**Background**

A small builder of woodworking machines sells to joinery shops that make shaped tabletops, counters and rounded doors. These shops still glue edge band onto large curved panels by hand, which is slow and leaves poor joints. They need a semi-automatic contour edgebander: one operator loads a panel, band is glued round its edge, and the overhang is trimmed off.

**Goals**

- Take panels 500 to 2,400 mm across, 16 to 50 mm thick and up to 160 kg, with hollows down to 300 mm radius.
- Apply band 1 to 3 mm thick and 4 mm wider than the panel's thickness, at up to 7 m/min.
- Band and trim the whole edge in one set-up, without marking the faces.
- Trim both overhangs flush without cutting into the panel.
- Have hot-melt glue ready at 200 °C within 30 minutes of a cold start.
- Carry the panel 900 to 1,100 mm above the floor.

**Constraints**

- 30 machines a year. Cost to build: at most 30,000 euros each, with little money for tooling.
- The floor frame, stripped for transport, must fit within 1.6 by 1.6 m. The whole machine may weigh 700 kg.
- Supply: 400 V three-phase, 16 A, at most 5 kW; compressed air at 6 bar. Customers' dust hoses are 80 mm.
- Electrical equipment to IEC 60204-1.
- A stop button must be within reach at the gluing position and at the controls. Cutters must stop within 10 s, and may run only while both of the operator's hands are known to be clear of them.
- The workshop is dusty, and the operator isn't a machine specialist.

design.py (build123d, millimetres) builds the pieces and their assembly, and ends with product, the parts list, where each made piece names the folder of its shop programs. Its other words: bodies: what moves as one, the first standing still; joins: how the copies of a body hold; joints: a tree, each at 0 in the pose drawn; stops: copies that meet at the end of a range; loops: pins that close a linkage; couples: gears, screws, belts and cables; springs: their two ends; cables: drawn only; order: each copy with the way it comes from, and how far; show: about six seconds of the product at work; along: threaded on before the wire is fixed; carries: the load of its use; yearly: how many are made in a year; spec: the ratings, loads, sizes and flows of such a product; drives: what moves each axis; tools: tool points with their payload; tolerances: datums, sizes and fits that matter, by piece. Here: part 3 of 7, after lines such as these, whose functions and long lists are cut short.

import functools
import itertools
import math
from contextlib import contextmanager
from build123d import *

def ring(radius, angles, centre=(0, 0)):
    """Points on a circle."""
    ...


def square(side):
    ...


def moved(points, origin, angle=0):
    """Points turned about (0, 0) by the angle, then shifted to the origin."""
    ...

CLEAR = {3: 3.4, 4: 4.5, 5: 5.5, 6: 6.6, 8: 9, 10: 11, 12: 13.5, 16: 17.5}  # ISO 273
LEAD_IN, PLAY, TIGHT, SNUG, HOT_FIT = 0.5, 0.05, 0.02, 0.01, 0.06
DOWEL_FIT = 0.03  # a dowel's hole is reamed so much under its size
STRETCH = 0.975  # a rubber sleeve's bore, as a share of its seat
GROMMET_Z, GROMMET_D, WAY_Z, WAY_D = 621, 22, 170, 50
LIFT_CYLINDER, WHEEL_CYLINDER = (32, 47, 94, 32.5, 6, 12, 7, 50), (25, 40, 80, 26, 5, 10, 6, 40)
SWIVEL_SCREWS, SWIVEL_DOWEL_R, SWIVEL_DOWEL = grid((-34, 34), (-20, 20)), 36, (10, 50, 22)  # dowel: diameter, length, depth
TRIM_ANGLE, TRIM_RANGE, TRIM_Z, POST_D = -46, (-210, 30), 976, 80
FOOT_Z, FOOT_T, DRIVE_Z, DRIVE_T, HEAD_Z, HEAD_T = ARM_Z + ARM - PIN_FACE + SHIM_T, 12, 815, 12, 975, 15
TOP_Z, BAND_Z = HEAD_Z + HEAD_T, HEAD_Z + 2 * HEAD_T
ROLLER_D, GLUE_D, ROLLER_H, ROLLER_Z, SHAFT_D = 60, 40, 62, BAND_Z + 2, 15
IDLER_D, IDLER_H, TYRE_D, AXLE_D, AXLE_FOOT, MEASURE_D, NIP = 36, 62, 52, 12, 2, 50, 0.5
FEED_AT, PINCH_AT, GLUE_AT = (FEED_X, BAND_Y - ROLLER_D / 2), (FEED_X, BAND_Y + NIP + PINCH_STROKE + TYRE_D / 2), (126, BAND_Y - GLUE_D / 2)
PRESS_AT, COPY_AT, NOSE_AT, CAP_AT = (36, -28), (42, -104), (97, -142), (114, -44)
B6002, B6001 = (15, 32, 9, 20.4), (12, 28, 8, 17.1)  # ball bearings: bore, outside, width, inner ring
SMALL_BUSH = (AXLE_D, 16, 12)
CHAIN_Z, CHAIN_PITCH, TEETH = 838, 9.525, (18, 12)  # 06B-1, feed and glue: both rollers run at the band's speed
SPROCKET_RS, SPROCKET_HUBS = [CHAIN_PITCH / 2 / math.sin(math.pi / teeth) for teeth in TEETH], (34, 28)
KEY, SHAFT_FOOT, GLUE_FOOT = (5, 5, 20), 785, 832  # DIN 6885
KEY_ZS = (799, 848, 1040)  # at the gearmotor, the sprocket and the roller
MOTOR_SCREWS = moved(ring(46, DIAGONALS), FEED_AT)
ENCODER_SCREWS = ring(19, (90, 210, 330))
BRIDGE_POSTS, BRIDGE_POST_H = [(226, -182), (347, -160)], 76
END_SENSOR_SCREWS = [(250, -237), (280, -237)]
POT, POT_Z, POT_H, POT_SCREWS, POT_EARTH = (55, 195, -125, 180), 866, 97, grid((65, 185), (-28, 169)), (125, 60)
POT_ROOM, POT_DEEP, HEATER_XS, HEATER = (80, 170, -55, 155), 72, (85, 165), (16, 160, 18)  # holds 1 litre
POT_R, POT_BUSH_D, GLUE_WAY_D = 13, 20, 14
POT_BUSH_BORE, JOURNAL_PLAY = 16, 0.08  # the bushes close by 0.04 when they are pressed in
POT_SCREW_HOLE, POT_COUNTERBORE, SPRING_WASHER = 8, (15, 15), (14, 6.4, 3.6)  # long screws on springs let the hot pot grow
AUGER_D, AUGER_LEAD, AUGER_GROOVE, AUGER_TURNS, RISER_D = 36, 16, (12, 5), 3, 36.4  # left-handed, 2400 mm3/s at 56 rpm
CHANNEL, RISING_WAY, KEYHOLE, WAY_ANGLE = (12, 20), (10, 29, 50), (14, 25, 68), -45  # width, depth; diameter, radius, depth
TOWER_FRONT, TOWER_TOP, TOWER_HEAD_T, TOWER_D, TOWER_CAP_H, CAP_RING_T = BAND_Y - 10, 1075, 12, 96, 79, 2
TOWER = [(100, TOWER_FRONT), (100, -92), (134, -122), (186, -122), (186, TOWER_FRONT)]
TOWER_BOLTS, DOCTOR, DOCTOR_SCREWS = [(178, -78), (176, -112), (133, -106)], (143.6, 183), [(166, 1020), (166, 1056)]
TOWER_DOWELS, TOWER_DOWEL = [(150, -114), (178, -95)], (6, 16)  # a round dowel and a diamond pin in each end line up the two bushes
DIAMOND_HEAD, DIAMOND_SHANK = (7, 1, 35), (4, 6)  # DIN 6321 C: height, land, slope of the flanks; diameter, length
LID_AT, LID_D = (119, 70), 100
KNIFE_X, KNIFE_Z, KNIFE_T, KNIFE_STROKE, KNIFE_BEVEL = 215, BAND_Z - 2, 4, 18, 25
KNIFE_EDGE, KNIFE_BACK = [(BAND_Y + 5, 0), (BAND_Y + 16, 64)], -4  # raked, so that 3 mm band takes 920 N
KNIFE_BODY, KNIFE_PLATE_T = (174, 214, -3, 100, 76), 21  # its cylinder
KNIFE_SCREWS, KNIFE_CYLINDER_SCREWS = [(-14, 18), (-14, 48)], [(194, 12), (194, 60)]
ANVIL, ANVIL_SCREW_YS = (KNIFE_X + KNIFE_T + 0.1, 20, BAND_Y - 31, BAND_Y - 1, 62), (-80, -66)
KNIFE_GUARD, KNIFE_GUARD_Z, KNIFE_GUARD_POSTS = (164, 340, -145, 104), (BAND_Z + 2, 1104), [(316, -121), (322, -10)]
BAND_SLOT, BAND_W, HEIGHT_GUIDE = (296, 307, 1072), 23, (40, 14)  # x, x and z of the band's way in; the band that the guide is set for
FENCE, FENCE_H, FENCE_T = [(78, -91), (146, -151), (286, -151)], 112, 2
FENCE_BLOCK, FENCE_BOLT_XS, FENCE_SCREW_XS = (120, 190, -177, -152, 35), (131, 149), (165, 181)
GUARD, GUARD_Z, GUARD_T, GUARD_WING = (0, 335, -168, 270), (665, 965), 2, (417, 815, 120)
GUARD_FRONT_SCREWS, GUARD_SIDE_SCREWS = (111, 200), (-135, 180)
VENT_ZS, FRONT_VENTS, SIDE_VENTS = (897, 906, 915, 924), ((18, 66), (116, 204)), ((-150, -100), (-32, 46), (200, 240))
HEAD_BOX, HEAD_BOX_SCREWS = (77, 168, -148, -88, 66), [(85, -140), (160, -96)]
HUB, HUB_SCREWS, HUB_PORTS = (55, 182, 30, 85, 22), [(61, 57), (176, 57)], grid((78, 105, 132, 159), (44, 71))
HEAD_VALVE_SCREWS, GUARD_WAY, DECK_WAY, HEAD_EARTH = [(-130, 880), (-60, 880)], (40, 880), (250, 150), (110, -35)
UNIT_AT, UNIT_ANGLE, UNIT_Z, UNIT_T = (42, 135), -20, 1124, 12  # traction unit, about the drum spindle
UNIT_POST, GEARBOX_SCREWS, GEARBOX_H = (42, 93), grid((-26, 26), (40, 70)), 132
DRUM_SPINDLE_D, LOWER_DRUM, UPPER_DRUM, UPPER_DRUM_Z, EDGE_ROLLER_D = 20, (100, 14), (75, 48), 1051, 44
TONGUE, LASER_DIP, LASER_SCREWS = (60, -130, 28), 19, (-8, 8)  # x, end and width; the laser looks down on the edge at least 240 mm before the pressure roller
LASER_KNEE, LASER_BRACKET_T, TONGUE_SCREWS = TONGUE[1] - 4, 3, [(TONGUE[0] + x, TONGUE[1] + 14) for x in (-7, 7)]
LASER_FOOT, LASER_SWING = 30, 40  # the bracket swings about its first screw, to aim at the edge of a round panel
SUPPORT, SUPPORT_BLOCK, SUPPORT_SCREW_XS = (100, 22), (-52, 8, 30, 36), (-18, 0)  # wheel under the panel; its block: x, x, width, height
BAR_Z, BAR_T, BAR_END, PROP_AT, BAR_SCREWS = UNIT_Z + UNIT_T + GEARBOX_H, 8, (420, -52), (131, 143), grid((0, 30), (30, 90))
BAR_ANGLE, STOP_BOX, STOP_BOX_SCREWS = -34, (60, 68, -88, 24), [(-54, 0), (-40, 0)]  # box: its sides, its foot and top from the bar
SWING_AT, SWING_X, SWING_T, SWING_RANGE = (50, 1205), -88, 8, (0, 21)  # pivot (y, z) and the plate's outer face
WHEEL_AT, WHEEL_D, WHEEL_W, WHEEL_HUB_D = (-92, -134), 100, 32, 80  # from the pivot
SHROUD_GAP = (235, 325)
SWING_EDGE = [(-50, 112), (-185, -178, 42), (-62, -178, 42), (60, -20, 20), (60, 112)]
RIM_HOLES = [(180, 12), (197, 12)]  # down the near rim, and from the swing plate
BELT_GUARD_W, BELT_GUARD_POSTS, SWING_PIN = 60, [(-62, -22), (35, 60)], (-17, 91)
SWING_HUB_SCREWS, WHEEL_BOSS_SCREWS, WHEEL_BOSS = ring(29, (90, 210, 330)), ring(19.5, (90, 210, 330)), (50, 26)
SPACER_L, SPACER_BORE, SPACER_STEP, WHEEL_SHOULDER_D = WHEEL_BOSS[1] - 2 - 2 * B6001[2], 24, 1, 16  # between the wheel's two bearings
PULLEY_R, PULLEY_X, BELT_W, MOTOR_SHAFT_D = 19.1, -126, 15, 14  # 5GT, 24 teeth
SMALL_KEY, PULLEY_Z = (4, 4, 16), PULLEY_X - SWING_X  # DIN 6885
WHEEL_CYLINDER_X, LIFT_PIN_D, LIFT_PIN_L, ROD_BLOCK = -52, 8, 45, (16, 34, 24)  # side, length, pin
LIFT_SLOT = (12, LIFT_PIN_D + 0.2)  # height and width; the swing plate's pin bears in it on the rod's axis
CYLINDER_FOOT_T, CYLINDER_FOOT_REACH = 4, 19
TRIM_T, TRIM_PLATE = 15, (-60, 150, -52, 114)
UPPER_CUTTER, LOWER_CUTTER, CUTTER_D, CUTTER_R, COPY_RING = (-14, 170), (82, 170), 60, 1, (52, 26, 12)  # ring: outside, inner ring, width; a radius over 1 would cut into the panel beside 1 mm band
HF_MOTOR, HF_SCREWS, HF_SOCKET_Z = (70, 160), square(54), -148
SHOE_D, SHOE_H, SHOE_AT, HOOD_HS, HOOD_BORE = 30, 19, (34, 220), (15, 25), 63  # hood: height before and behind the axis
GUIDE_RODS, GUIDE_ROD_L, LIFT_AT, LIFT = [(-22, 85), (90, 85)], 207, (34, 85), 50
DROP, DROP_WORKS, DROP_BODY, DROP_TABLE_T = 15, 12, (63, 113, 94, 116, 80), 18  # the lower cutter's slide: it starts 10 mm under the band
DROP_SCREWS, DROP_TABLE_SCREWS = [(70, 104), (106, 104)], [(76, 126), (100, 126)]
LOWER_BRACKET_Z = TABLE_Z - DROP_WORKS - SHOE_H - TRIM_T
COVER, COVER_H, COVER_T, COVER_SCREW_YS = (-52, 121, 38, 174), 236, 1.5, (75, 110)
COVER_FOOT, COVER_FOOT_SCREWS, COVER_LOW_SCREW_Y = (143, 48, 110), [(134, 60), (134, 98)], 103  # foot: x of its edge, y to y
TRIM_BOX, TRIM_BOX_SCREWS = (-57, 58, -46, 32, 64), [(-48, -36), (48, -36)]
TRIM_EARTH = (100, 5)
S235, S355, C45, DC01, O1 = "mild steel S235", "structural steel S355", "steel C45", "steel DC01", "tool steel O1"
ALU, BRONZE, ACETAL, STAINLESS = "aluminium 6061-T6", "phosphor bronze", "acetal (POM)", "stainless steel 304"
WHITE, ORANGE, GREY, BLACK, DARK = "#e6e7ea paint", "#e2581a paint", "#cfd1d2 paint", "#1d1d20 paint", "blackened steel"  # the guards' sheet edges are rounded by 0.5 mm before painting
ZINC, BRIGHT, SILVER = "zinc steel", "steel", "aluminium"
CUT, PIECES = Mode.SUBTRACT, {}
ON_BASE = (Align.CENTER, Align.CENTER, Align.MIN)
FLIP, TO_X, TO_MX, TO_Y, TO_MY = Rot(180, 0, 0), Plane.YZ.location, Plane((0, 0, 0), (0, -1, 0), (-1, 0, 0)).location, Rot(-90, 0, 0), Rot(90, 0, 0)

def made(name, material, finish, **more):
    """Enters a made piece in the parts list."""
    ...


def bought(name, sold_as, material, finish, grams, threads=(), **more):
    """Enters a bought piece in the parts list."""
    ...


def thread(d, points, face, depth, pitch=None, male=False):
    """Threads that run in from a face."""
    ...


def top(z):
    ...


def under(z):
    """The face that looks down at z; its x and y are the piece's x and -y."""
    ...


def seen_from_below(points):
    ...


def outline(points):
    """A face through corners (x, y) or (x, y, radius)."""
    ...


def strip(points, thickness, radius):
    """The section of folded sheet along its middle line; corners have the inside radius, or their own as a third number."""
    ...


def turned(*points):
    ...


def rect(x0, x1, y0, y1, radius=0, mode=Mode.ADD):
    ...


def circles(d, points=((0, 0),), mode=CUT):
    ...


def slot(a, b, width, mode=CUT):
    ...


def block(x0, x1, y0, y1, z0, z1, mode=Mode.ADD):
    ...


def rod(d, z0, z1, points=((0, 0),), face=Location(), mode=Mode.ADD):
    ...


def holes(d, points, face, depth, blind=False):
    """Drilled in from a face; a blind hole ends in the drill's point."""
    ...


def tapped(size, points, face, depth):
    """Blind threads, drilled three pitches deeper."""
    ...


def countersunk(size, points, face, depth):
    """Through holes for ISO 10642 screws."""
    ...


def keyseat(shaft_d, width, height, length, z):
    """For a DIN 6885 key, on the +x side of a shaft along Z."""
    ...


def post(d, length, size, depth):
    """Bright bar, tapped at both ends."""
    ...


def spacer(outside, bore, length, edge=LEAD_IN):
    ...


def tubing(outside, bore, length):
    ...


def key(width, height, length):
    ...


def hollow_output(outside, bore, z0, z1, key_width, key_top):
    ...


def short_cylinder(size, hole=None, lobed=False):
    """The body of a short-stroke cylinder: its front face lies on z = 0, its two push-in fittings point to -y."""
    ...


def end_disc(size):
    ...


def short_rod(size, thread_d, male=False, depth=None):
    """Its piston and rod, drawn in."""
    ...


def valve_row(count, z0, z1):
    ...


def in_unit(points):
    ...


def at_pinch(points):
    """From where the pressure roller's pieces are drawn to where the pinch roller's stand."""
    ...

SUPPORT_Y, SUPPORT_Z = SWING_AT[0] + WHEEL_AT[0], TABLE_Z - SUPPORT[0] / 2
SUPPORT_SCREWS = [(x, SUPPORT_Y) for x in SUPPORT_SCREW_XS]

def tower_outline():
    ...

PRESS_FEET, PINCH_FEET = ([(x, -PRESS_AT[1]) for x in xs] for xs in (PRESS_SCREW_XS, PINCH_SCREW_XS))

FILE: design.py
@made("Feed roller", STAINLESS, "stainless steel")
def make_feed_roller():  # knurled
    with BuildPart() as part:
        turned((SHAFT_D, 0, LEAD_IN), (ROLLER_D, 0, 1), (ROLLER_D, ROLLER_H, 1), (36, ROLLER_H, LEAD_IN), (36, ROLLER_H - 8), (SHAFT_D, ROLLER_H - 8, LEAD_IN))
        block(0, SHAFT_D / 2 + 2.3, -KEY[0] / 2, KEY[0] / 2, 0, ROLLER_H, CUT)
    return part.part


FEED_DRIVE = "helical gear motor 400 V 0.37 kW 38:1, hollow output 15"


@bought("Feed gearmotor", FEED_DRIVE, "aluminium", BLACK, 7200, thread(6, moved(MOTOR_SCREWS, (-FEED_AT[0], -FEED_AT[1])), top(0), 14))
def make_feed_gearmotor():
    with BuildPart() as part:
        turned((0, -222), (114, -222, 6), (114, -90), (104, -90), (104, -84), (114, -84), (114, 0, 1), (60, 0), (60, 3), (30.1, 3), (30.1, -34), (0, -34))
        holes(6, moved(MOTOR_SCREWS, (-FEED_AT[0], -FEED_AT[1])), top(0), 14)
        block(-30, 30, 50, 85, -170, -110)  # terminal box
    return part.part


@bought("Feed gearmotor output", FEED_DRIVE, "steel", BRIGHT, 180)
def make_feed_gearmotor_output():
    return hollow_output(30, SHAFT_D, -33.9, 3, KEY[0], SHAFT_D / 2 + 2.3)


def sprocket(k):
    teeth, radius, hub = TEETH[k], SPROCKET_RS[k], SPROCKET_HUBS[k]
    with BuildPart() as part:
        with BuildSketch(Plane.XY.offset(-2.65)):
            Circle(radius + 1.9)
            with PolarLocations(radius, teeth):
                Circle(3.5, mode=CUT)
        extrude(amount=5.3)
        rod(hub, 2.65, 22.35)
        rod(SHAFT_D, -3, 23, mode=CUT)
        block(0, SHAFT_D / 2 + 2.3, -KEY[0] / 2, KEY[0] / 2, -3, 23, CUT)
        holes(5, [(0, 14)], TO_MY * top(hub / 2), hub / 2)
    return part.part


def hub_thread(k):
    return thread(5, [(0, 14)], TO_MY * top(SPROCKET_HUBS[k] / 2), (SPROCKET_HUBS[k] - SHAFT_D) / 2)


@bought("Sprocket", "sprocket 06B-1, 18 teeth, bore 15, keyway 5", C45, BRIGHT, 195, hub_thread(0))
def make_sprocket():
    return sprocket(0)


@bought("Glue sprocket", "sprocket 06B-1, 12 teeth, bore 15, keyway 5", C45, BRIGHT, 100, hub_thread(1))
def make_glue_sprocket():
    return sprocket(1)


def loop(centres, radii, more):
    """The face inside a line that runs round two wheels, so much outside their pitch circles."""
    (a, b), (ra, rb) = centres, (radius + more for radius in radii)
    line, wrap = math.degrees(math.atan2(b[1] - a[1], b[0] - a[0])), math.degrees(math.acos((ra - rb) / math.dist(a, b)))
    first, second = ring(ra, (line + wrap, line + 180, line - wrap), a), ring(rb, (line - wrap, line, line + wrap), b)
    return Face(Wire([Edge.make_three_point_arc(*first), Edge.make_line(first[2], second[0]), Edge.make_three_point_arc(*second), Edge.make_line(second[2], first[0])]))


@bought("Chain", "roller chain 06B-1 of 46 pitches, with a connecting link", "steel", "grey steel", 180)
def make_chain():
    with BuildPart() as part:
        for more, half, mode in ((4.1, 5.4, Mode.ADD), (-4.1, 5.4, CUT), (1.92, 2.86, CUT)):
            extrude(loop([FEED_AT, GLUE_AT], SPROCKET_RS, more), half, both=True, mode=mode)
    return part.part


# The glue runs from the pot's room to the auger, is lifted to the channel, and rises through the tower to a keyhole that wets the whole height of the roller.
POT_TOP, POT_FLOOR = POT_Z + POT_H, POT_Z + POT_H - POT_DEEP
GLUE_WAY_Z = POT_H - POT_DEEP + 12
RISING_AT, KEYHOLE_AT = (ring(size[1], [WAY_ANGLE], GLUE_AT)[0] for size in (RISING_WAY, KEYHOLE))


@made("Glue pot", ALU, SILVER)
def make_glue_pot():
    rear = TO_Y * top(POT[3])
    with BuildPart() as part:
        block(*POT, 0, POT_H)
        with BuildSketch(Plane.XY.offset(POT_H)):
            rect(*POT_ROOM, POT_R)
        extrude(amount=-POT_DEEP, mode=CUT)
        with BuildSketch(Plane.XY.offset(POT_H)):
            slot(GLUE_AT, RISING_AT, CHANNEL[0], Mode.ADD)
        extrude(amount=-CHANNEL[1], mode=CUT)
        holes(RISER_D, [GLUE_AT], top(POT_H), POT_DEEP)
        holes(POT_BUSH_D, [GLUE_AT], top(POT_H), POT_H)
        for d, depth in ((GLUE_WAY_D, POT_ROOM[2] - POT[2] + 5), (16, 15)):  # glue way to the auger; its plug drains the pot
            holes(d, [(GLUE_AT[0], GLUE_WAY_Z)], TO_MY * top(-POT[2]), depth)
        holes(HEATER[0], [(x, -12) for x in HEATER_XS], rear, HEATER[1], blind=True)
        tapped(5, [(x, -12 - HEATER[2]) for x in HEATER_XS] + [(POT_EARTH[0], -POT_EARTH[1])], rear, 12)
        tapped(8, [(sum(HEATER_XS) / 2, -12)], rear, 20)
        tapped(6, TOWER_BOLTS, top(POT_H), 18)
        holes(TOWER_DOWEL[0] + TIGHT, TOWER_DOWELS, top(POT_H), TOWER_DOWEL[1] / 2 + 2, blind=True)
        holes(POT_SCREW_HOLE, POT_SCREWS, top(POT_H), POT_H)
        holes(POT_COUNTERBORE[0], seen_from_below(POT_SCREWS), under(0), POT_COUNTERBORE[1])
    return part.part


@bought("Pot plug", "screw plug M16, hexagon socket, with thread sealant", "steel", BRIGHT, 16, thread(16, [(0, 0)], top(0), 12, male=True))
def make_pot_plug():
    with BuildPart() as part:
        rod(16, -12, 0)
        socket(8, 0, 6)
    return part.part


@bought("Heater", "heating cartridge 230 V 800 W, 16 mm by 160, with fixing tab and ceramic terminal", STAINLESS, "stainless steel", 150)
def make_heater():
    with BuildPart() as part:
        with BuildSketch():
            slot((0, 0), (0, -HEATER[2]), HEATER[0] + 2, Mode.ADD)
            circles(CLEAR[5], [(0, -HEATER[2])])
        extrude(amount=2)
        rod(HEATER[0] - PLAY, -HEATER[1], 0)
        rod(8, 2, 8)
    return part.part


@bought("Thermocouple", "screw-in thermocouple type J with a 230 C cut-out, M8", STAINLESS, "stainless steel", 25, thread(8, [(0, 0)], top(0), 16, male=True))
def make_thermocouple():
    with BuildPart() as part:
        rod(8, -16, 0)
        rod(13, 0, 14)
    return part.part


@bought("Pot spacer", "ceramic spacer 6.6 x 18 x 12, steatite C221", "ceramic", "white ceramic", 7)
def make_pot_spacer():
    return tubing(18, CLEAR[6], HEAD_Z - POT_TOP)


@bought("Spring washer", "pair of heat-resisting conical spring washers 6.4 x 14, DIN 6796", "spring steel", DARK, 3)
def make_spring_washer():
    return tubing(*SPRING_WASHER)


@bought("Pot bush", "graphite bronze bush 16 x 20 x 25, dry running to 350 C", "sintered bronze", "bronze", 20)
def make_pot_bush():
    return spacer(POT_BUSH_D + HOT_FIT, POT_BUSH_BORE + 0.04, POT_FLOOR - POT_Z, 0.3)


@bought("Small bush", "graphite bronze bush 12 x 16 x 12, dry running to 350 C", "sintered bronze", "bronze", 7)
def make_small_bush():
    return spacer(SMALL_BUSH[1] + HOT_FIT, SMALL_BUSH[0] + 0.04, SMALL_BUSH[2], 0.3)


@made("Glue shaft", C45, BRIGHT)
def make_glue_shaft():
    """Drawn at its height in the head: sprocket seat, journal, auger, sealing land and knurled glue roller."""
    (width, deep), lower, journal = AUGER_GROOVE, POT_BUSH_BORE - JOURNAL_PLAY, SMALL_BUSH[0] - JOURNAL_PLAY
    core, flights = AUGER_D - 2 * deep - 1, (POT_FLOOR + width, POT_FLOOR + AUGER_TURNS * AUGER_LEAD)
    with BuildPart() as part:
        turned((0, GLUE_FOOT), (SHAFT_D - 0.02, GLUE_FOOT, LEAD_IN), (SHAFT_D - 0.02, POT_Z - 3), (lower, POT_Z - 2), (lower, POT_FLOOR + 0.3), (core, POT_FLOOR + 0.3), (core, flights[0]), (AUGER_D, flights[0]),
               (AUGER_D, flights[1]), (core, flights[1]), (core, POT_TOP - 6), (AUGER_D, POT_TOP - 6), (AUGER_D, POT_TOP + 1), (GLUE_D, POT_TOP + 1, LEAD_IN), (GLUE_D, TOWER_TOP - 0.3, 1),
               (journal, TOWER_TOP - 0.3), (journal, TOWER_TOP + TOWER_HEAD_T, LEAD_IN), (0, TOWER_TOP + TOWER_HEAD_T))
        groove = Plane.XZ * outline([(AUGER_D / 2 - deep, 0), (AUGER_D / 2 + 1, 0), (AUGER_D / 2 + 1, width), (AUGER_D / 2 - deep, width)])
        turn = Solid.sweep(groove, Edge.make_helix(AUGER_LEAD, AUGER_LEAD, AUGER_D / 2, lefthand=True), is_frenet=True)
        for k in range(AUGER_TURNS):
            add(top(POT_FLOOR + k * AUGER_LEAD) * turn, mode=CUT, clean=False)
        keyseat(SHAFT_D, *KEY, KEY_ZS[1])
    return part.part


@made("Glue tower", ALU, SILVER)
def make_glue_tower():  # its foot and its top are sealed with heat-proof flange sealant
    height = TOWER_TOP - POT_TOP
    with BuildPart() as part:
        with BuildSketch():
            add(tower_outline())
            circles(GLUE_D + 1, [GLUE_AT])
            circles(CLEAR[6], TOWER_BOLTS)
        extrude(amount=height)
        holes(KEYHOLE[0], [KEYHOLE_AT], top(height), KEYHOLE[2], blind=True)
        holes(RISING_WAY[0], seen_from_below([RISING_AT]), under(0), RISING_WAY[2], blind=True)
        for face, (round_at, diamond_at) in ((top(height), TOWER_DOWELS), (under(0), seen_from_below(TOWER_DOWELS))):
            holes(TOWER_DOWEL[0] - SNUG, [round_at], face, TOWER_DOWEL[1] / 2, blind=True)
            holes(DIAMOND_SHANK[0] - TIGHT, [diamond_at], face, DIAMOND_SHANK[1] + 1, blind=True)
        tapped(4, [(x, POT_TOP - z) for x, z in DOCTOR_SCREWS], TO_Y * top(TOWER_FRONT), 9)
    return part.part


@bought("Diamond pin", "diamond locating pin DIN 6321 C, head 6 g6 x 7, shank 4 n6 x 6, hardened", "bearing steel 100Cr6", "ground steel", 1.6)
def make_diamond_pin():  # its two lands look along y, so its hole may be a little off along x
    (height, land, slope), (shank, length), d = DIAMOND_HEAD, DIAMOND_SHANK, TOWER_DOWEL[0] - SNUG
    taper = math.tan(math.radians(slope))
    tip = (math.sqrt(d**2 - land**2) + land / taper) / 2
    with BuildPart() as part:
        turned((0, -length), (shank + SNUG, -length, LEAD_IN), (shank + SNUG, 0), (d, 0), (d, height, LEAD_IN), (0, height))
        with BuildSketch():
            Circle(d)
            add(outline([(tip * taper, 0), (0, tip), (-tip * taper, 0), (0, -tip)]), mode=CUT)
        extrude(amount=height, mode=CUT)
    return part.part


@made("Tower head", ALU, SILVER)
def make_tower_head():
    with BuildPart() as part:
        with BuildSketch():
            circles(TOWER_D, [CAP_AT], Mode.ADD)
            add(tower_outline())
            circles(SMALL_BUSH[1], [GLUE_AT])
            circles(CLEAR[6], TOWER_BOLTS)
            circles(TOWER_DOWEL[0] + TIGHT, TOWER_DOWELS)
            circles(6, [CAP_AT])
        extrude(amount=TOWER_HEAD_T)
    return part.part


@bought("Cap ring", "mica gasket 86 x 96 x 2", "mica", "grey mica", 6)
def make_cap_ring():  # keeps the tower's heat from the cap
    return tubing(TOWER_D, TOWER_D - 10, CAP_RING_T)


@made("Tower cap", ALU, "polished aluminium")
def make_tower_cap():
    with BuildPart() as part:
        turned((TOWER_D - 5, 0), (TOWER_D, 0, LEAD_IN), (TOWER_D, TOWER_CAP_H, 2), (CLEAR[6], TOWER_CAP_H), (CLEAR[6], TOWER_CAP_H - 12), (TOWER_D - 5, TOWER_CAP_H - 12))
    return part.part


@made("Doctor blade", STAINLESS, "stainless steel")
def make_doctor_blade():  # it leaves 0.2 mm of glue on the roller
    with BuildPart() as part:
        with BuildSketch():
            rect(*DOCTOR, ROLLER_Z, TOWER_TOP - 5)
            for x, z in DOCTOR_SCREWS:
                slot((x - 1, z), (x + 1, z), CLEAR[4])
        extrude(amount=2)
    return part.part


@made("Pot lid", S235, DARK)
def make_pot_lid():
    with BuildPart() as part:
        turned((CLEAR[8], -4), (LID_D - 19, -4, 1), (LID_D - 19, 0), (LID_D, 0), (LID_D, 4, 1), (CLEAR[8], 4))
    return part.part


@bought("Ball knob", "ball knob DIN 319, 32 mm, M8", "bakelite", "black plastic", 22, thread(8, [(0, 0)], under(0), 15))
def make_ball_knob():
    with BuildPart() as part:
        rod(18, 0, 8)
        with Locations((0, 0, 18)):
            Sphere(16)
        holes(8, [(0, 0)], under(0), 15)
    return part.part


@made("Roller axle", STAINLESS, "stainless steel")
def make_roller_axle():
    with BuildPart() as part:
        turned((CLEAR[6], 0), (20, 0, 0.3), (20, AXLE_FOOT), (AXLE_D - 0.1, AXLE_FOOT), (AXLE_D - 0.1, AXLE_FOOT + IDLER_H + 0.3, LEAD_IN), (CLEAR[6], AXLE_FOOT + IDLER_H + 0.3))
    return part.part


@made("Idler roller", ACETAL, "white plastic")
def make_idler_roller():
    return spacer(IDLER_D, AXLE_D, IDLER_H)


@made("Roller sleeve", "silicone", "#cf5b36 rubber")
def make_roller_sleeve():
    return tubing(TYRE_D, round(IDLER_D * STRETCH), IDLER_H)


@bought("Guide sleeve", "polyurethane foam roller sleeve 36 x 52 x 62", "foam", "black rubber", 20)
def make_guide_sleeve():  # 3 mm band presses the measuring wheel with 25 N
    return make_roller_sleeve()


@made("Measuring wheel", ALU, SILVER)
def make_measuring_wheel():
    with BuildPart() as part:
        turned((10, 0, LEAD_IN), (MEASURE_D, 0, LEAD_IN), (MEASURE_D, 18, LEAD_IN), (26, 18), (26, 30, LEAD_IN), (10, 30, LEAD_IN))
        holes(5, [(0, 24)], TO_X * top(13), 13)
    return part.part


ENCODER_NAME = "incremental shaft encoder 50 mm, 24 V 1 W, 1000 pulses"


@bought("Band encoder", ENCODER_NAME, "aluminium", SILVER, 260, thread(4, ENCODER_SCREWS, top(0), 8))
def make_band_encoder():
    with BuildPart() as part:
        turned((0, -92), (50, -92, 2), (50, -62), (48, -62), (48, 0, 1), (15.9, 0), (15.9, 4), (10.06, 4), (10.06, -20), (0, -20))
        holes(4, ENCODER_SCREWS, top(0), 8)
    return part.part

@bought("Band encoder shaft", ENCODER_NAME, STAINLESS, "stainless steel", 40)
def make_band_encoder_shaft():
    with BuildPart() as part:
        turned((0, -20), (10, -20), (10, 46, LEAD_IN), (0, 46))
    return part.part


@made("Bridge post", S235, DARK)
def make_bridge_post():
    return tubing(12, CLEAR[6], BRIDGE_POST_H)


@made("Band bridge", S235, DARK)
def make_band_bridge():
    (x0, y0), (x1, y1) = BRIDGE_POSTS
    with BuildPart() as part:
        with BuildSketch():
            add(outline([(x0 - 14, y0 + 14, 8), (x0 - 14, y0 - 22, 8), (x1 + 14, y0 - 30, 8), (x1 + 14, y1 + 14, 8)]))
            circles(CLEAR[6], BRIDGE_POSTS)
        extrude(amount=6)
    return part.part


@bought("Band end sensor", "photoelectric sensor 24 V 0.5 W", "PBT-GF30", "#85878b plastic", 45)
def make_band_end_sensor():
    (x0, y), (x1, _) = END_SENSOR_SCREWS
    with BuildPart() as part:
        block(x0 - 12, x1 + 12, y - 11, y + 11, 0, 32)
        holes(CLEAR[4], END_SENSOR_SCREWS, top(32), 32)
    return part.part


KNIFE_NAME = "flat guided air cylinder 50 x 18, 1178 N at 6 bar"
KNIFE_RODS, KNIFE_PORT_YS = [(sum(KNIFE_BODY[:2]) / 2 + 12, -z) for z in (16, 60)], (76, 92)
KNIFE_PLATE_SCREWS = [(y, z + KNIFE_Z - BAND_Z) for y, z in KNIFE_SCREWS]


@bought("Knife cylinder", KNIFE_NAME, "aluminium", SILVER, 720)
def make_knife_cylinder():
    x0, x1, y0, y1, height = KNIFE_BODY
    with BuildPart() as part:
        block(x0, x1, y0, y1, 0, height)
        holes(CLEAR[6], KNIFE_CYLINDER_SCREWS, top(height), height)
        rod(12.1, y0, y0 + 70, KNIFE_RODS, TO_Y, CUT)
        rod(11, x1, x1 + 14, [(y, height / 2) for y in KNIFE_PORT_YS], TO_X)
    return part.part


@bought("Knife slide", KNIFE_NAME, "steel", BRIGHT, 550, thread(5, KNIFE_PLATE_SCREWS, TO_X * top(KNIFE_X), 12))
def make_knife_slide():
    x0, x1, y0, y1, height = KNIFE_BODY
    with BuildPart() as part:
        block(x0 + 3, KNIFE_X, y0 - KNIFE_PLATE_T, y0, 2, height - 2)
        rod(12, y0, y0 + 70, KNIFE_RODS, TO_Y)
        holes(5, KNIFE_PLATE_SCREWS, TO_X * top(KNIFE_X), 12)
    return part.part


@made("Knife", O1, "ground steel")
def make_knife():
    (low, high), run = KNIFE_EDGE, KNIFE_T / math.tan(math.radians(KNIFE_BEVEL))
    along = (Vector(*high) - Vector(*low)).normalized()
    with BuildPart() as part:
        with BuildSketch():
            add(outline([low, (KNIFE_BACK, low[1]), (KNIFE_BACK, high[1]), high]))
            circles(CLEAR[5], KNIFE_SCREWS)
        extrude(amount=KNIFE_T)
        with BuildSketch(Plane(low, (along.Y, -along.X, 0), -along)):  # the bevel
            add(outline([(0, 0), (run, 0), (0, KNIFE_T)]))
        extrude(amount=2 * high[1], both=True, mode=CUT)
    return part.part


@made("Counter knife", O1, "ground steel")
def make_counter_knife():
    x, width, y0, y1, height = ANVIL
    with BuildPart() as part:
        block(0, width, y0, y1, 0, height)
        tapped(6, [(width / 2, -y) for y in ANVIL_SCREW_YS], under(0), 14)
    return part.part


PINCH_PORT_YS = [y for _, y in at_pinch(seen_from_below(PINCH_FEET))]
KNIFE_POST_H = KNIFE_GUARD_Z[1] - GUARD_T - BAND_Z


@made("Knife guard", DC01, "#4a4746 paint")
def make_knife_guard():  # shuts in the knife and the feed nip, with slots too narrow for a finger
    (x0, x1, y0, y1), (low, high), t = KNIFE_GUARD, KNIFE_GUARD_Z, GUARD_T
    arch = lambda a, b: strip([(a + t / 2, low), (a + t / 2, high - t / 2), (b - t / 2, high - t / 2), (b - t / 2, low)], t, 2)
    with BuildPart() as part:
        with BuildSketch(Plane.YZ.offset(x0 + 2 * t)):
            add(arch(y0, y1))
        extrude(amount=x1 - x0 - 4 * t)
        with BuildSketch(Plane.XZ.offset(2 * t - y1)):
            add(arch(x0, x1))
        extrude(amount=y1 - y0 - 4 * t)
        block(x0, x0 + t, TOWER[2][1] - 3, TOWER_FRONT + 3, low, TOWER_TOP + TOWER_HEAD_T + 3, CUT)
        block(x0, x0 + t, TOWER_FRONT, y1, low, TOWER_TOP - 2, CUT)
        block(*BAND_SLOT[:2], y0, y0 + t, low, BAND_SLOT[2], CUT)
        with BuildSketch(Plane.YZ.offset(x1)):
            for y in (*PINCH_PORT_YS, *KNIFE_PORT_YS):  # for the air tubes
                slot((y, low), (y, BAND_Z + KNIFE_BODY[4] / 2 + 2), 8, Mode.ADD)
            slot((KNIFE_GUARD_POSTS[0][1], BAND_Z + 22), (KNIFE_GUARD_POSTS[0][1], BAND_Z + 72), 6, Mode.ADD)  # for the height guide's key
        extrude(amount=-t, mode=CUT)
        holes(CLEAR[6], KNIFE_GUARD_POSTS, top(high), t)
    return part.part


@made("Knife guard post", S235, DARK)
def make_knife_guard_post():
    return tubing(12, CLEAR[6], KNIFE_POST_H)


@made("Height guide", STAINLESS, "stainless steel")
def make_height_guide():  # set on its post just over the band, which it keeps down on the table
    d, height = HEIGHT_GUIDE
    with BuildPart() as part:
        turned((12.1, 0, LEAD_IN), (d, 0, 2), (d, height, LEAD_IN), (12.1, height, LEAD_IN))
        holes(5, [(0, height / 2)], TO_X * top(d / 2), d / 2)
    return part.part


@made("Fence", DC01, "#4a4746 paint")
def make_fence():
    with BuildPart() as part:
        with BuildSketch():
            add(strip(FENCE, FENCE_T, 2))
        extrude(amount=FENCE_H)
        holes(CLEAR[5], [(x, -20) for x in FENCE_SCREW_XS], TO_Y * top(FENCE[1][1] + FENCE_T / 2), FENCE_T)
    return part.part


@made("Fence block", S235, DARK)
def make_fence_block():
    x0, x1, y0, y1, height = FENCE_BLOCK
    with BuildPart() as part:
        block(*FENCE_BLOCK[:4], 0, height)
        holes(CLEAR[6], [(x, (y0 + y1) / 2) for x in FENCE_BOLT_XS], top(height), height)
        tapped(5, [(x, -20) for x in FENCE_SCREW_XS], TO_Y * top(y1), 12)
    return part.part


def vents(spans):
    for a, b in spans:
        for z in VENT_ZS:
            slot((a + 2, z), (b - 2, z), 4, Mode.ADD)


@made("Front guard", DC01, ORANGE)
def make_front_guard():
    (x0, x1, y0, y1), (z0, z1), (wing, wing_z, wing_d), t = GUARD, GUARD_Z, GUARD_WING, GUARD_T
    screw_z = DRIVE_Z + DRIVE_T / 2
    with BuildPart() as part:
        with BuildSketch(Plane.XY.offset(z0)):
            add(strip([(x0 + t / 2, y1), (x0 + t / 2, y0 + t / 2), (wing - t / 2, y0 + t / 2), (wing - t / 2, y0 + wing_d)], t, 2))
        extrude(amount=z1 - z0)
        block(x1, wing, y0, y1, z0, wing_z, CUT)
        with BuildSketch(Plane.XZ.offset(-y0)):
            vents(FRONT_VENTS)
            circles(CLEAR[5], [(x, screw_z) for x in GUARD_FRONT_SCREWS], Mode.ADD)
            rect(74, 96, z1 - 25, z1 + 10, 4)
        extrude(amount=-t, mode=CUT)
        with BuildSketch(Plane.YZ.offset(x0)):
            vents(SIDE_VENTS)
            circles(CLEAR[5], [(y, screw_z) for y in GUARD_SIDE_SCREWS], Mode.ADD)
            rect(-28, 150, z0 - 20, z0 + 52, 10)  # the cables pass here
            rect(85, 165, z1 - 55, z1 + 40, 30)
        extrude(amount=t, mode=CUT)
    return part.part


@made("Rear guard", DC01, ORANGE)
def make_rear_guard():
    (x0, x1, y0, y1), (z0, z1), t = GUARD, GUARD_Z, GUARD_T
    screw_z = DRIVE_Z + DRIVE_T / 2
    with BuildPart() as part:
        with BuildSketch(Plane.XY.offset(z0)):
            add(strip([(x0 + t + 0.5, y1 - t / 2), (x1 - t / 2, y1 - t / 2), (x1 - t / 2, y0 + t + 0.5)], t, 2))
        extrude(amount=z1 - z0)
        with BuildSketch(Plane.XZ.offset(-y1)):
            vents(FRONT_VENTS)
            circles(CLEAR[5], [(x, screw_z) for x in GUARD_FRONT_SCREWS], Mode.ADD)
        extrude(amount=t, mode=CUT)
        holes(CLEAR[5], [(y, screw_z) for y in (-20, GUARD_SIDE_SCREWS[1])], TO_X * top(x1), t)
        holes(CLEAR[4], HEAD_VALVE_SCREWS, TO_X * top(x1), t)
        holes(WAY_D, [GUARD_WAY], TO_X * top(x1), t)
    return part.part


@bought("Head valves", "valve island, four 5/2 solenoid valves 24 V 1 W, with regulators for the traction wheel and the pinch roller", "aluminium", SILVER, 480)
def make_head_valves():
    half = (HEAD_VALVE_SCREWS[1][0] - HEAD_VALVE_SCREWS[0][0]) / 2
    with BuildPart() as part:
        with BuildSketch():
            RectangleRounded(60, 2 * half + 20, 3)
            circles(CLEAR[4], [(0, -half), (0, half)])
        extrude(amount=12)
        valve_row(4, 12, 48)
    return part.part


def junction_box(size, screws, clear):
    x0, x1, y0, y1, height = size
    with BuildPart() as part:
        with BuildSketch():
            rect(x0, x1, y0, y1, 6)
        extrude(amount=height)
        with BuildSketch(Plane.XY.offset(height - 14)):  # the lid's seam
            rect(x0, x1, y0, y1)
            rect(x0 + 1, x1 - 1, y0 + 1, y1 - 1, 5, CUT)
        extrude(amount=1, mode=CUT)
        holes(clear, screws, top(height), height)
        holes(1.8 * clear, screws, top(height), height - 6)
    return part.part


@bought("Head terminal box", "terminal box IP65 with 12 terminals and earth bar", "PC V0", "light grey plastic", 260)
def make_head_terminal_box():
    return junction_box(HEAD_BOX, HEAD_BOX_SCREWS, CLEAR[5])


@bought("Sensor hub", "passive distribution box IP67 24 V, eight M12 sockets, one of them for a thermocouple", "PBT-GF30", "black plastic", 190)
def make_sensor_hub():
    *sides, height = HUB
    with BuildPart() as part:
        with BuildSketch():
            rect(*sides, 4)
            circles(CLEAR[4], HUB_SCREWS)
        extrude(amount=height)
        rod(15, height, height + 12, HUB_PORTS)
    return part.part


# ======== Guide drums and traction unit, about the drum spindle
@made("Drum spindle", STAINLESS, "stainless steel")
def make_drum_spindle():
    return post(DRUM_SPINDLE_D, UNIT_Z - TOP_Z, 8, 18)


@made("Unit post", S235, DARK)
def make_unit_post():
    return post(30, UNIT_Z - TOP_Z, 8, 18)


@made("Lower drum", ALU, "polished aluminium")
def make_lower_drum():
    d, height = LOWER_DRUM
    with BuildPart() as part:
        turned((DRUM_SPINDLE_D + 0.1, 0, LEAD_IN), (d, 0, LEAD_IN), (d, height, 3), (DRUM_SPINDLE_D + 0.1, height, LEAD_IN))
    return part.part


@made("Edge roller", ACETAL, "#cbbd8f plastic")
def make_edge_roller():
    return spacer(EDGE_ROLLER_D, DRUM_SPINDLE_D + 0.15, UPPER_DRUM_Z - 0.3 - TOP_Z - LOWER_DRUM[1])


@made("Upper drum", ALU, "polished aluminium")
def make_upper_drum():
    d, height = UPPER_DRUM
    with BuildPart() as part:
        turned((DRUM_SPINDLE_D + 0.1, 0, LEAD_IN), (d, 0, 3), (d, height, 1), (DRUM_SPINDLE_D + 0.1, height, LEAD_IN))
        holes(8, [(0, height - 10)], TO_X * top(d / 2), d / 2)
    return part.part


@bought("Drum screw", "knurled thumb screw M8 x 35", "steel", DARK, 30, thread(8, [(0, 0)], top(35), 35, male=True))
def make_drum_screw():
    with BuildPart() as part:
        turned((0, 0), (8, 0, 0.8), (8, 35), (24, 35, 1), (24, 45, 1), (0, 45))
    return part.part


@made("Unit plate", S235, DARK)
def make_unit_plate():
    x, end, width = TONGUE
    with BuildPart() as part:
        with BuildSketch():
            add(outline(in_unit([(x - width / 2, end, 2), (x + width / 2, end, 2), (x + width / 2, -30, 8), (55, -10), (55, 120, 8), (-38, 120, 8), (-38, -30, 8), (x - width / 2, -30)])))
            circles(CLEAR[6], in_unit(GEARBOX_SCREWS))
            circles(4, in_unit(TONGUE_SCREWS))
        extrude(amount=UNIT_T)
        countersunk(8, in_unit([(0, 0), UNIT_POST]), top(UNIT_T), UNIT_T)
    return part.part


LASER = Pos(TONGUE[0], LASER_KNEE, UNIT_Z - LASER_BRACKET_T / 2) * Rot(90 + LASER_DIP, 0, 0) * Pos(0, 14, LASER_BRACKET_T / 2)


@made("Laser bracket", S235, DARK)
def make_laser_bracket():
    (x, end, width), t = TONGUE, LASER_BRACKET_T
    knee = (LASER_KNEE, UNIT_Z - t / 2)
    with BuildPart() as part:
        with BuildSketch(Plane.YZ.offset(x)):
            add(strip([(end + LASER_FOOT, knee[1]), knee, *ring(24, [90 + LASER_DIP], knee)], t, 3))
        extrude(amount=width / 2, both=True)
        holes(CLEAR[4], TONGUE_SCREWS[:1], top(UNIT_Z), t)
        with BuildSketch(Plane.XY.offset(UNIT_Z)):
            with BuildLine(mode=Mode.PRIVATE) as swing:
                CenterArc(TONGUE_SCREWS[0], math.dist(*TONGUE_SCREWS), 0, LASER_SWING)
            SlotArc(swing.edge(), CLEAR[4])
        extrude(amount=-t, mode=CUT)
        holes(4, [(s, 0) for s in LASER_SCREWS], LASER, t)
    return part.part


@bought("Joint laser", "laser line sensor 24 V 1 W, range 200 to 400 mm, line 160 mm", "PBT-GF30", "#d9c020 plastic", 55)
def make_joint_laser():  # it sees the band's start come round, and so times the knife
    with BuildPart() as part:
        with BuildSketch():
            rect(-18, 18, -8, 28, 3)
            circles(CLEAR[4], [(s, 0) for s in LASER_SCREWS])
        extrude(amount=20)
        holes(13, [(0, 14)], top(20), 3)
    return part.part


@made("Support block", S235, DARK)
def make_support_block():
    x0, x1, width, height = SUPPORT_BLOCK
    with BuildPart() as part:
        block(x0, x1, SUPPORT_Y - width / 2, SUPPORT_Y + width / 2, HEAD_Z - height, HEAD_Z)
        tapped(6, SUPPORT_SCREWS, top(HEAD_Z), 12)
        tapped(10, [(-SUPPORT_Y, SUPPORT_Z)], TO_MX * top(-x0), 19)
    return part.part


SUPPORT_NAME = "polyurethane wheel 100 x 22 on two ball bearings, bore 10, 150 kg"


@bought("Support wheel", SUPPORT_NAME, "PA6", "dark grey plastic", 210)
def make_support_wheel():  # carries the panel's edge under the traction wheel
    d, width = SUPPORT
    with BuildPart() as part:
        turned((16.06, 1), (d, 1, 2), (d, width + 1, 2), (16.06, width + 1), (16.06, width - 4), (20.06, width - 4), (20.06, 6), (16.06, 6))
    return part.part


@bought("Support wheel hub", SUPPORT_NAME, "steel", ZINC, 35)
def make_support_wheel_hub():
    width = SUPPORT[1]
    with BuildPart() as part:
        turned((10.1, 0), (16, 0), (16, 6.05), (20, 6.05), (20, width - 4.05), (16, width - 4.05), (16, width + 2), (10.1, width + 2))
    return part.part


WHEEL_DRIVE = "worm gear motor 400 V 0.09 kW 63:1, output shaft 14"
OUTPUT_AT = [(SWING_AT[0], SWING_AT[1] - UNIT_Z - UNIT_T)]


@bought("Wheel gearmotor", WHEEL_DRIVE, "aluminium", SILVER, 4300, thread(6, seen_from_below(GEARBOX_SCREWS), under(0), 14) + thread(6, BAR_SCREWS, top(GEARBOX_H), 14))
def make_wheel_gearmotor():
    with BuildPart() as part:
        with BuildSketch(Plane.XZ.offset(15)):
            add(outline([(-42, 0), (50, 0), (50, 95, 10), (38, GEARBOX_H, 6), (-22, GEARBOX_H, 6), (-42, 100, 10)]))
        extrude(amount=-130)
        rod(90, 115, 260, [(5, -75)], TO_Y)
        rod(70, -50, -42, OUTPUT_AT, TO_X)
        rod(40, SWING_X - 6, -50, OUTPUT_AT, TO_X)
        rod(44, SWING_X - 1.95, SWING_X - 0.2, OUTPUT_AT, TO_X, CUT)
        rod(37.5, SWING_X - 1.95, SWING_X - 0.2, OUTPUT_AT, TO_X)
        rod(MOTOR_SHAFT_D + 0.06, SWING_X - 6, 0, OUTPUT_AT, TO_X, CUT)
        holes(6, seen_from_below(GEARBOX_SCREWS), under(0), 14)
        holes(6, BAR_SCREWS, top(GEARBOX_H), 14)
    return part.part


@bought("Wheel gearmotor shaft", WHEEL_DRIVE, "steel", BRIGHT, 170)
def make_wheel_gearmotor_shaft():  # z = 0 is the swing plate's outer face
    with BuildPart() as part:
        rod(MOTOR_SHAFT_D, PULLEY_Z - 11, -SWING_X)
        keyseat(MOTOR_SHAFT_D, *KEY, PULLEY_Z + 5)
    return part.part


@bought("Small key", "parallel key DIN 6885 A 4 x 4 x 16", C45, BRIGHT, 2)
def make_small_key():
    return key(*SMALL_KEY)


@bought("Circlip", "external circlip DIN 471, 40 x 1.75", "spring steel", DARK, 6, flexible=True)
def make_circlip():
    with BuildPart() as part:
        add(tubing(46, 37.5, 1.75))
        block(-3, 3, 0, 30, 0, 2, CUT)
    return part.part


@made("Swing plate", S235, ORANGE)
def make_swing_plate():
    """Drawn about its pivot: x is the unit's y, and y is up."""
    with BuildPart() as part:
        with BuildSketch():
            add(outline([(*p[:2], p[2] if len(p) > 2 else 3) for p in SWING_EDGE]))
            circles(46)
            circles(B6001[0] + 8, [WHEEL_AT])
            circles(6, BELT_GUARD_POSTS)
            circles(LIFT_PIN_D - DOWEL_FIT, [SWING_PIN])
        extrude(amount=SWING_T)
        countersunk(4, seen_from_below(SWING_HUB_SCREWS), under(0), SWING_T)
        countersunk(4, moved(WHEEL_BOSS_SCREWS, WHEEL_AT), top(SWING_T), SWING_T)
    return part.part


@made("Swing hub", BRONZE, "nickel")
def make_swing_hub():
    length = -50 - SWING_X - SWING_T
    with BuildPart() as part:
        turned((40.08, -SWING_T, LEAD_IN), (45.8, -SWING_T, LEAD_IN), (45.8, 0), (68, 0, LEAD_IN), (68, length, LEAD_IN), (40.08, length, LEAD_IN))
        tapped(4, seen_from_below(SWING_HUB_SCREWS), under(0), 10)
    return part.part


@made("Wheel boss", ALU, SILVER)
def make_wheel_boss():
    d, length = WHEEL_BOSS
    with BuildPart() as part:
        turned((B6001[1] - SNUG, 0, LEAD_IN), (d, 0, LEAD_IN), (d, length, LEAD_IN), (24, length, LEAD_IN), (24, length - 2), (B6001[1] - SNUG, length - 2))
        tapped(4, seen_from_below(WHEEL_BOSS_SCREWS), under(0), 10)
    return part.part


@made("Bearing spacer", ALU, SILVER)
def make_bearing_spacer():
    return spacer(B6001[1] - 0.1, SPACER_BORE, SPACER_L, 0.3)


@made("Inner spacer", ALU, SILVER)
def make_inner_spacer():
    """It backs one inner ring on the other while the wheel's shaft is pressed in; until then its collar centres it in the bearing spacer."""
    bore, collar = B6001[0] + 0.2, SPACER_BORE - 0.5
    with BuildPart() as part:
        turned((bore, 0, LEAD_IN), (WHEEL_SHOULDER_D, 0), (WHEEL_SHOULDER_D, SPACER_STEP), (collar, SPACER_STEP, LEAD_IN), (collar, SPACER_L - SPACER_STEP, LEAD_IN),
               (WHEEL_SHOULDER_D, SPACER_L - SPACER_STEP), (WHEEL_SHOULDER_D, SPACER_L), (bore, SPACER_L, LEAD_IN))
    return part.part


@made("Traction wheel", C45, ZINC)
def make_traction_wheel():
    """Hub and shaft in one; z = 0 is the swing plate's outer face."""
    end, z = PULLEY_Z - 11, SWING_T + 3
    with BuildPart() as part:
        turned((0, end), (B6001[0] - TIGHT, end, LEAD_IN), (B6001[0] - TIGHT, -WHEEL_BOSS[1]), (B6001[0] + SNUG, 1 - WHEEL_BOSS[1]), (B6001[0] + SNUG, 0), (WHEEL_SHOULDER_D, 0), (WHEEL_SHOULDER_D, z),
               (WHEEL_HUB_D, z, 1), (WHEEL_HUB_D, z + WHEEL_W, 1), (0, z + WHEEL_W))
        keyseat(B6001[0], *SMALL_KEY, PULLEY_Z)
    return part.part


@made("Wheel tyre", "rubber NBR", "black rubber")
def make_wheel_tyre():
    return tubing(WHEEL_D, round(WHEEL_HUB_D * STRETCH), WHEEL_W)


def pulley(bore, hub, key_width, key_deep):
    with BuildPart() as part:
        with BuildSketch(Plane.XY.offset(-8.5)):
            Circle(PULLEY_R - 0.57)
            with PolarLocations(PULLEY_R - 1.1, 24):
                Circle(1.5, mode=CUT)
        extrude(amount=17)
        rod(42, -10, -8.5)
        rod(42, 8.5, 10)
        rod(26, 10, 20 if hub else 10.5)
        rod(bore, -11, 21, mode=CUT)
        block(0, bore / 2 + key_deep, -key_width / 2, key_width / 2, -11, 21, CUT)
        holes(4, [(0, 0 if not hub else -15)], TO_Y * top(PULLEY_R), PULLEY_R)
    return part.part


@bought("Motor pulley", "timing pulley 5GT, 24 teeth, 15 wide, bore 14, keyway 5", "steel", ZINC, 170, thread(4, [(0, -15)], TO_Y * top(13), 6))
def make_motor_pulley():
    return pulley(MOTOR_SHAFT_D, True, KEY[0], 2.3)


@bought("Wheel pulley", "timing pulley 5GT, 24 teeth, 15 wide, bore 12, keyway 4", "steel", ZINC, 150, thread(4, [(0, 0)], TO_Y * top(16), 10))
def make_wheel_pulley():
    return pulley(B6001[0], False, SMALL_KEY[0], 1.8)


@bought("Wheel belt", "high-torque timing belt 445-5GT-15", "rubber CR", "black rubber", 26, flexible=True)
def make_wheel_belt():
    with BuildPart() as part:
        for more, mode in ((1.2, Mode.ADD), (-0.57, CUT)):
            extrude(loop([(0, 0), WHEEL_AT], [PULLEY_R] * 2, more), BELT_W / 2, both=True, mode=mode)
    return part.part


@made("Belt guard", DC01, ORANGE)
def make_belt_guard():
    with BuildPart() as part:
        with BuildSketch():
            add(outline(SWING_EDGE))
            circles(CLEAR[6], BELT_GUARD_POSTS)
        extrude(amount=GUARD_T)
    return part.part


def inset(points, by):
    """An open line moved to its left."""
    line = [Vector(*p[:2]) for p in points]
    ways = [(b - a).normalized() for a, b in zip(line, line[1:])]
    pairs = zip(ways[:1] + ways, ways + ways[-1:])
    return [(*tuple(p + Vector(-a.Y - b.Y, a.X + b.X) * (by / (1 + a.dot(b))))[:2], *[r - 2 * by for r in old[2:]]) for p, old, (a, b) in zip(line, points, pairs)]


@made("Belt guard rim", DC01, ORANGE)
def make_belt_guard_rim():
    start, down = Vector(*SWING_EDGE[0]), (Vector(*SWING_EDGE[1][:2]) - Vector(*SWING_EDGE[0])).normalized()
    with BuildPart() as part:
        with BuildSketch():
            add(strip(inset(SWING_EDGE, GUARD_T / 2), GUARD_T, 2))
        extrude(amount=BELT_GUARD_W - GUARD_T)
        holes(5, [(s, BELT_GUARD_W - GUARD_T - z) for s, z in RIM_HOLES], Plane(start, down, (down.Y, -down.X, 0)).location, GUARD_T)
    return part.part


@made("Belt guard top", DC01, ORANGE)
def make_belt_guard_top():
    with BuildPart() as part:
        with BuildSketch():
            rect(SWING_EDGE[0][0], SWING_EDGE[-1][0], 0, BELT_GUARD_W)
        extrude(amount=GUARD_T)
    return part.part


@made("Guard spacer", ALU, SILVER)
def make_guard_spacer():
    return tubing(12, CLEAR[6], BELT_GUARD_W - GUARD_T)


@made("Wheel shroud", DC01, ORANGE)
def make_wheel_shroud():
    r, t = WHEEL_D / 2 + 3, GUARD_T
    with BuildPart() as part:
        with BuildSketch():
            Circle(r + t)
            circles(2 * r)
            add(outline([(0, 0), *ring(3 * r, SHROUD_GAP)]), mode=CUT)
        extrude(amount=WHEEL_W + 6)
    return part.part


@made("Top bar", ALU, SILVER)
def make_top_bar():
    with BuildPart() as part:
        with BuildSketch():
            add(outline(in_unit([(-74, -70, 5), (-28, -70, 5), (-28, 10), (45, 10, 5), (45, 105, 5), (-20, 105, 5), (-74, 30, 5)])))
            slot(in_unit([(20, 56)])[0], moved([(-STOP_BOX[0] / 2 - 17, 0)], BAR_END, BAR_ANGLE)[0], 32, Mode.ADD)
            circles(CLEAR[6], in_unit(BAR_SCREWS))
            circles(CLEAR[10], [PROP_AT])
            circles(CLEAR[5], moved(STOP_BOX_SCREWS, BAR_END, BAR_ANGLE))
            circles(5, in_unit([(WHEEL_CYLINDER_X + x, WHEEL_CYLINDER_Y + CYLINDER_FOOT_REACH) for x, _ in WHEEL_CYLINDER_SCREWS]))
        extrude(amount=BAR_T)
    return part.part


WHEEL_CYLINDER_Y = SWING_AT[0] + SWING_PIN[0] - ROD_BLOCK[2] - WHEEL_CYLINDER[6]
WHEEL_CYLINDER_SCREWS = [(x, y) for x, y in square(WHEEL_CYLINDER[3]) if y < 0]
WHEEL_CYLINDER_NAME = "compact air cylinder 25 x 40, outside thread M8, 295 N at 6 bar"


@bought("Wheel cylinder", WHEEL_CYLINDER_NAME, "aluminium", SILVER, 230, thread(5, square(WHEEL_CYLINDER[3]), top(0), 12))
def make_wheel_cylinder():  # fixing holes to ISO 21287
    with BuildPart() as part:
        add(short_cylinder(WHEEL_CYLINDER))
        holes(5, square(WHEEL_CYLINDER[3]), top(0), 12)
        holes(7, square(WHEEL_CYLINDER[3]), under(-WHEEL_CYLINDER[2]), 5)
    return part.part


@bought("Wheel cylinder cover", "end disc of a 25 mm compact cylinder", "aluminium", BLACK, 2)
def make_wheel_cylinder_cover():
    return end_disc(WHEEL_CYLINDER)


@made("Cylinder foot", S235, DARK)
def make_cylinder_foot():  # drawn on the cylinder's front face, with y down
    half, t = WHEEL_CYLINDER[1] / 2, CYLINDER_FOOT_T
    with BuildPart() as part:
        with BuildSketch(Plane.YZ):
            add(strip([(-half, t / 2), (half - t / 2, t / 2), (half - t / 2, CYLINDER_FOOT_REACH + 8)], t, t))
        extrude(amount=half, both=True)
        holes(WHEEL_CYLINDER[5] + 2, [(0, 0)], top(t), t)
        holes(CLEAR[5], WHEEL_CYLINDER_SCREWS, top(t), t)
        holes(CLEAR[5], [(x, -CYLINDER_FOOT_REACH) for x, _ in WHEEL_CYLINDER_SCREWS], TO_Y * top(half), t)
    return part.part


@bought("Wheel cylinder rod", WHEEL_CYLINDER_NAME, "stainless steel", "stainless steel", 50, thread(8, [(0, 0)], top(WHEEL_CYLINDER[6] + 10), 10, male=True))
def make_wheel_cylinder_rod():
    return short_rod(WHEEL_CYLINDER, 8, male=True)


@made("Rod block", S235, DARK)
def make_rod_block():  # its slot is greased
    side, length, pin = ROD_BLOCK
    with BuildPart() as part:
        Box(side, side, length, align=ON_BASE)
        tapped(8, [(0, 0)], under(0), 12)
        with BuildSketch(Plane.YZ), Locations((0, pin)):
            SlotOverall(*LIFT_SLOT)
        extrude(amount=side / 2, both=True, mode=CUT)
    return part.part


STOP_STATION = "emergency stop station, 30 mm head, twist release, 2 NC, with a fixing lug"
DOME_BARREL = 12  # M22 x 1.5


@bought("Stop station", STOP_STATION, "PC", "light grey plastic", 190, thread(5, STOP_BOX_SCREWS, top(0), 10) + thread(22, [(0, 0)], top(STOP_BOX[3]), DOME_BARREL + 2, 1.5))
def make_stop_station():
    width, depth, foot, height = STOP_BOX
    with BuildPart() as part:
        with BuildSketch(Plane.XY.offset(foot)):
            RectangleRounded(width, depth, 6)
        extrude(amount=height - foot)
        with BuildSketch(Plane.YZ.offset(width / 2 - 14)):  # the lid's seam
            rect(-depth, depth, foot - 1, height + 1)
            rect(1 - depth / 2, depth / 2 - 1, foot + 1, height - 1, mode=CUT)
        extrude(amount=1, mode=CUT)
        block(STOP_BOX_SCREWS[0][0] - 8, -width / 2, -14, 14, -10, 0)
        holes(5, STOP_BOX_SCREWS, top(0), 10)
        holes(22, [(0, 0)], top(height), DOME_BARREL + 2)
        rod(24, foot - 18, foot)
    return part.part


@bought("Stop station collar", STOP_STATION, "PC", "#e0b818 plastic", 6)
def make_stop_station_collar():
    with BuildPart() as part:
        turned((0, 0), (38, 0), (38, 10, 1), (0, 10))
    return part.part


@bought("Stop station button", STOP_STATION, "PC", "#c0281e plastic", 30)
def make_stop_station_button():
    with BuildPart() as part:
        turned((0, 10), (26, 10), (26, 16), (36, 16, 1), (36, 48, 3), (0, 48))
    return part.part


@bought("Start button", "push button 22 mm, domed, 1 NO, 24 V", "PC", "chrome", 15, thread(22, [(0, 0)], top(0), DOME_BARREL, 1.5, male=True))
def make_start_button():
    with BuildPart() as part:
        turned((0, -DOME_BARREL), (22, -DOME_BARREL), (22, 0), (30, 0), (30, 5, 1), (22, 5), (22, 10, 3), (0, 10))
    return part.part


# ======== Trimming head
MOTOR_HOLE, CUTTER_OUT, CUTTER_H = 36.2, TRIM_T + SHOE_H, 14


def motor_seat(point):
    circles(MOTOR_HOLE, [point])
    circles(CLEAR[5], moved(HF_SCREWS, point))


def on_the_shoe_side(cutter, side):
    """The front corners of a motor bracket, from beside the motor round the shoe; side: where the shoe lies."""
    (x, y), half = SHOE_AT, HF_MOTOR[0] / 2
    return [(cutter[0] - side * half, cutter[1] + half, 5), (x - side * (SHOE_D / 2 + 15), cutter[1] + half), (x - side * SHOE_D / 2, y + SHOE_D / 2, 10), (x + side * SHOE_D / 2, y + SHOE_D / 2, 10),
            (x + side * SHOE_D / 2, cutter[1] + half - 10), (cutter[0] + side * half, cutter[1] + half - 25)]


@made("Trimmer plate", S235, DARK)
def make_trimmer_plate():
    x0, x1, y0, y1 = TRIM_PLATE
    with BuildPart() as part:
        with BuildSketch():
            add(outline([(x0, y0, 10), (x1, y0, 10), (x1, y1, 5), (COVER[0] + COVER_T, y1, 5), (COVER[0] + COVER_T, COVER[2] - 3), (x0, COVER[2] - 3, 2)]))
            circles(16, [LIFT_AT])
            circles(CLEAR[6], moved(square(LIFT_CYLINDER[3]), LIFT_AT))
            circles(CLEAR[8], GUIDE_RODS)
            circles(5, TRIM_BOX_SCREWS + COVER_FOOT_SCREWS + [TRIM_EARTH])
        extrude(amount=TRIM_T)
        countersunk(6, SWIVEL_SCREWS + DROP_SCREWS, top(TRIM_T), TRIM_T)
        tapped(5, [(-COVER_LOW_SCREW_Y, TRIM_T / 2)], TO_MX * top(-COVER[0] - COVER_T), 11)
    return part.part


DROP_NAME = "guided air cylinder 20 x 15, a mini slide on a ball guide, 188 N at 6 bar"
DROP_PORTS = [(sum(DROP_BODY[2:4]) / 2, z) for z in (-20, 15 - DROP_BODY[4])]


@bought("Drop slide", DROP_NAME, "aluminium", SILVER, 300, thread(6, DROP_SCREWS, top(0), 12))
def make_drop_slide():
    x0, x1, y0, y1, length = DROP_BODY
    with BuildPart() as part:
        block(x0, x1, y0, y1, -length, 0)
        block(x0 + 15, x1 - 15, y1 - 8, y1, 10 - length, -15, CUT)
        holes(6, DROP_SCREWS, top(0), 12)
        rod(11, x1, x1 + 14, DROP_PORTS, TO_X)
    return part.part


@bought("Drop slide table", DROP_NAME, "aluminium", SILVER, 190, thread(5, DROP_TABLE_SCREWS, top(LOWER_BRACKET_Z - TRIM_Z), 12))
def make_drop_slide_table():
    (x0, x1, y0, y1, length), end = DROP_BODY, LOWER_BRACKET_Z - TRIM_Z
    with BuildPart() as part:
        block(x0, x1, y1 + 0.05, y1 + DROP_TABLE_T, -length, end)
        block(x0 + 15.05, x1 - 15.05, y1 - 7.95, y1 + 1, 10 - length, -15 - DROP)
        holes(5, DROP_TABLE_SCREWS, top(end), 12)
    return part.part

@made("Lower bracket", ALU, SILVER)
def make_lower_bracket():
    x, half, back = LOWER_CUTTER[0], HF_MOTOR[0] / 2, DROP_BODY[3] + 2
    with BuildPart() as part:
        with BuildSketch():
            add(outline([(x - half, back, 3), (x + half, back, 3), *on_the_shoe_side(LOWER_CUTTER, -1)]))
            motor_seat(LOWER_CUTTER)
            circles(CLEAR[5], DROP_TABLE_SCREWS)
            circles(CLEAR[6], [SHOE_AT])
        extrude(amount=TRIM_T)
    return part.part


HF_NAME = "high-frequency spindle motor 220 V 0.5 kW, 15000 rpm, with a swivelling M23 plug"


@bought("Cutter motor", HF_NAME, "aluminium", "anodised aluminium", 2000, thread(5, HF_SCREWS, top(0), 12))
def make_cutter_motor():
    side, length = HF_MOTOR
    with BuildPart() as part:
        with BuildSketch():
            RectangleRounded(side, side, 5)
            for place in PolarLocations(side / 2, 4):  # cooling grooves
                with Locations(*[place * Pos(0, y) for y in (-14, 0, 14)]):
                    Rectangle(6, 4, mode=CUT)
        extrude(amount=-length)
        rod(MOTOR_HOLE - 0.2, 0, 6)
        rod(20, side / 2 - 4, side / 2 + 6, [(0, HF_SOCKET_Z)], TO_X)
        rod(22.06, -60, 6, mode=CUT)
        holes(5, HF_SCREWS, top(0), 12)
    return part.part


PLUG_OUT, PLUG_L = 12, 62
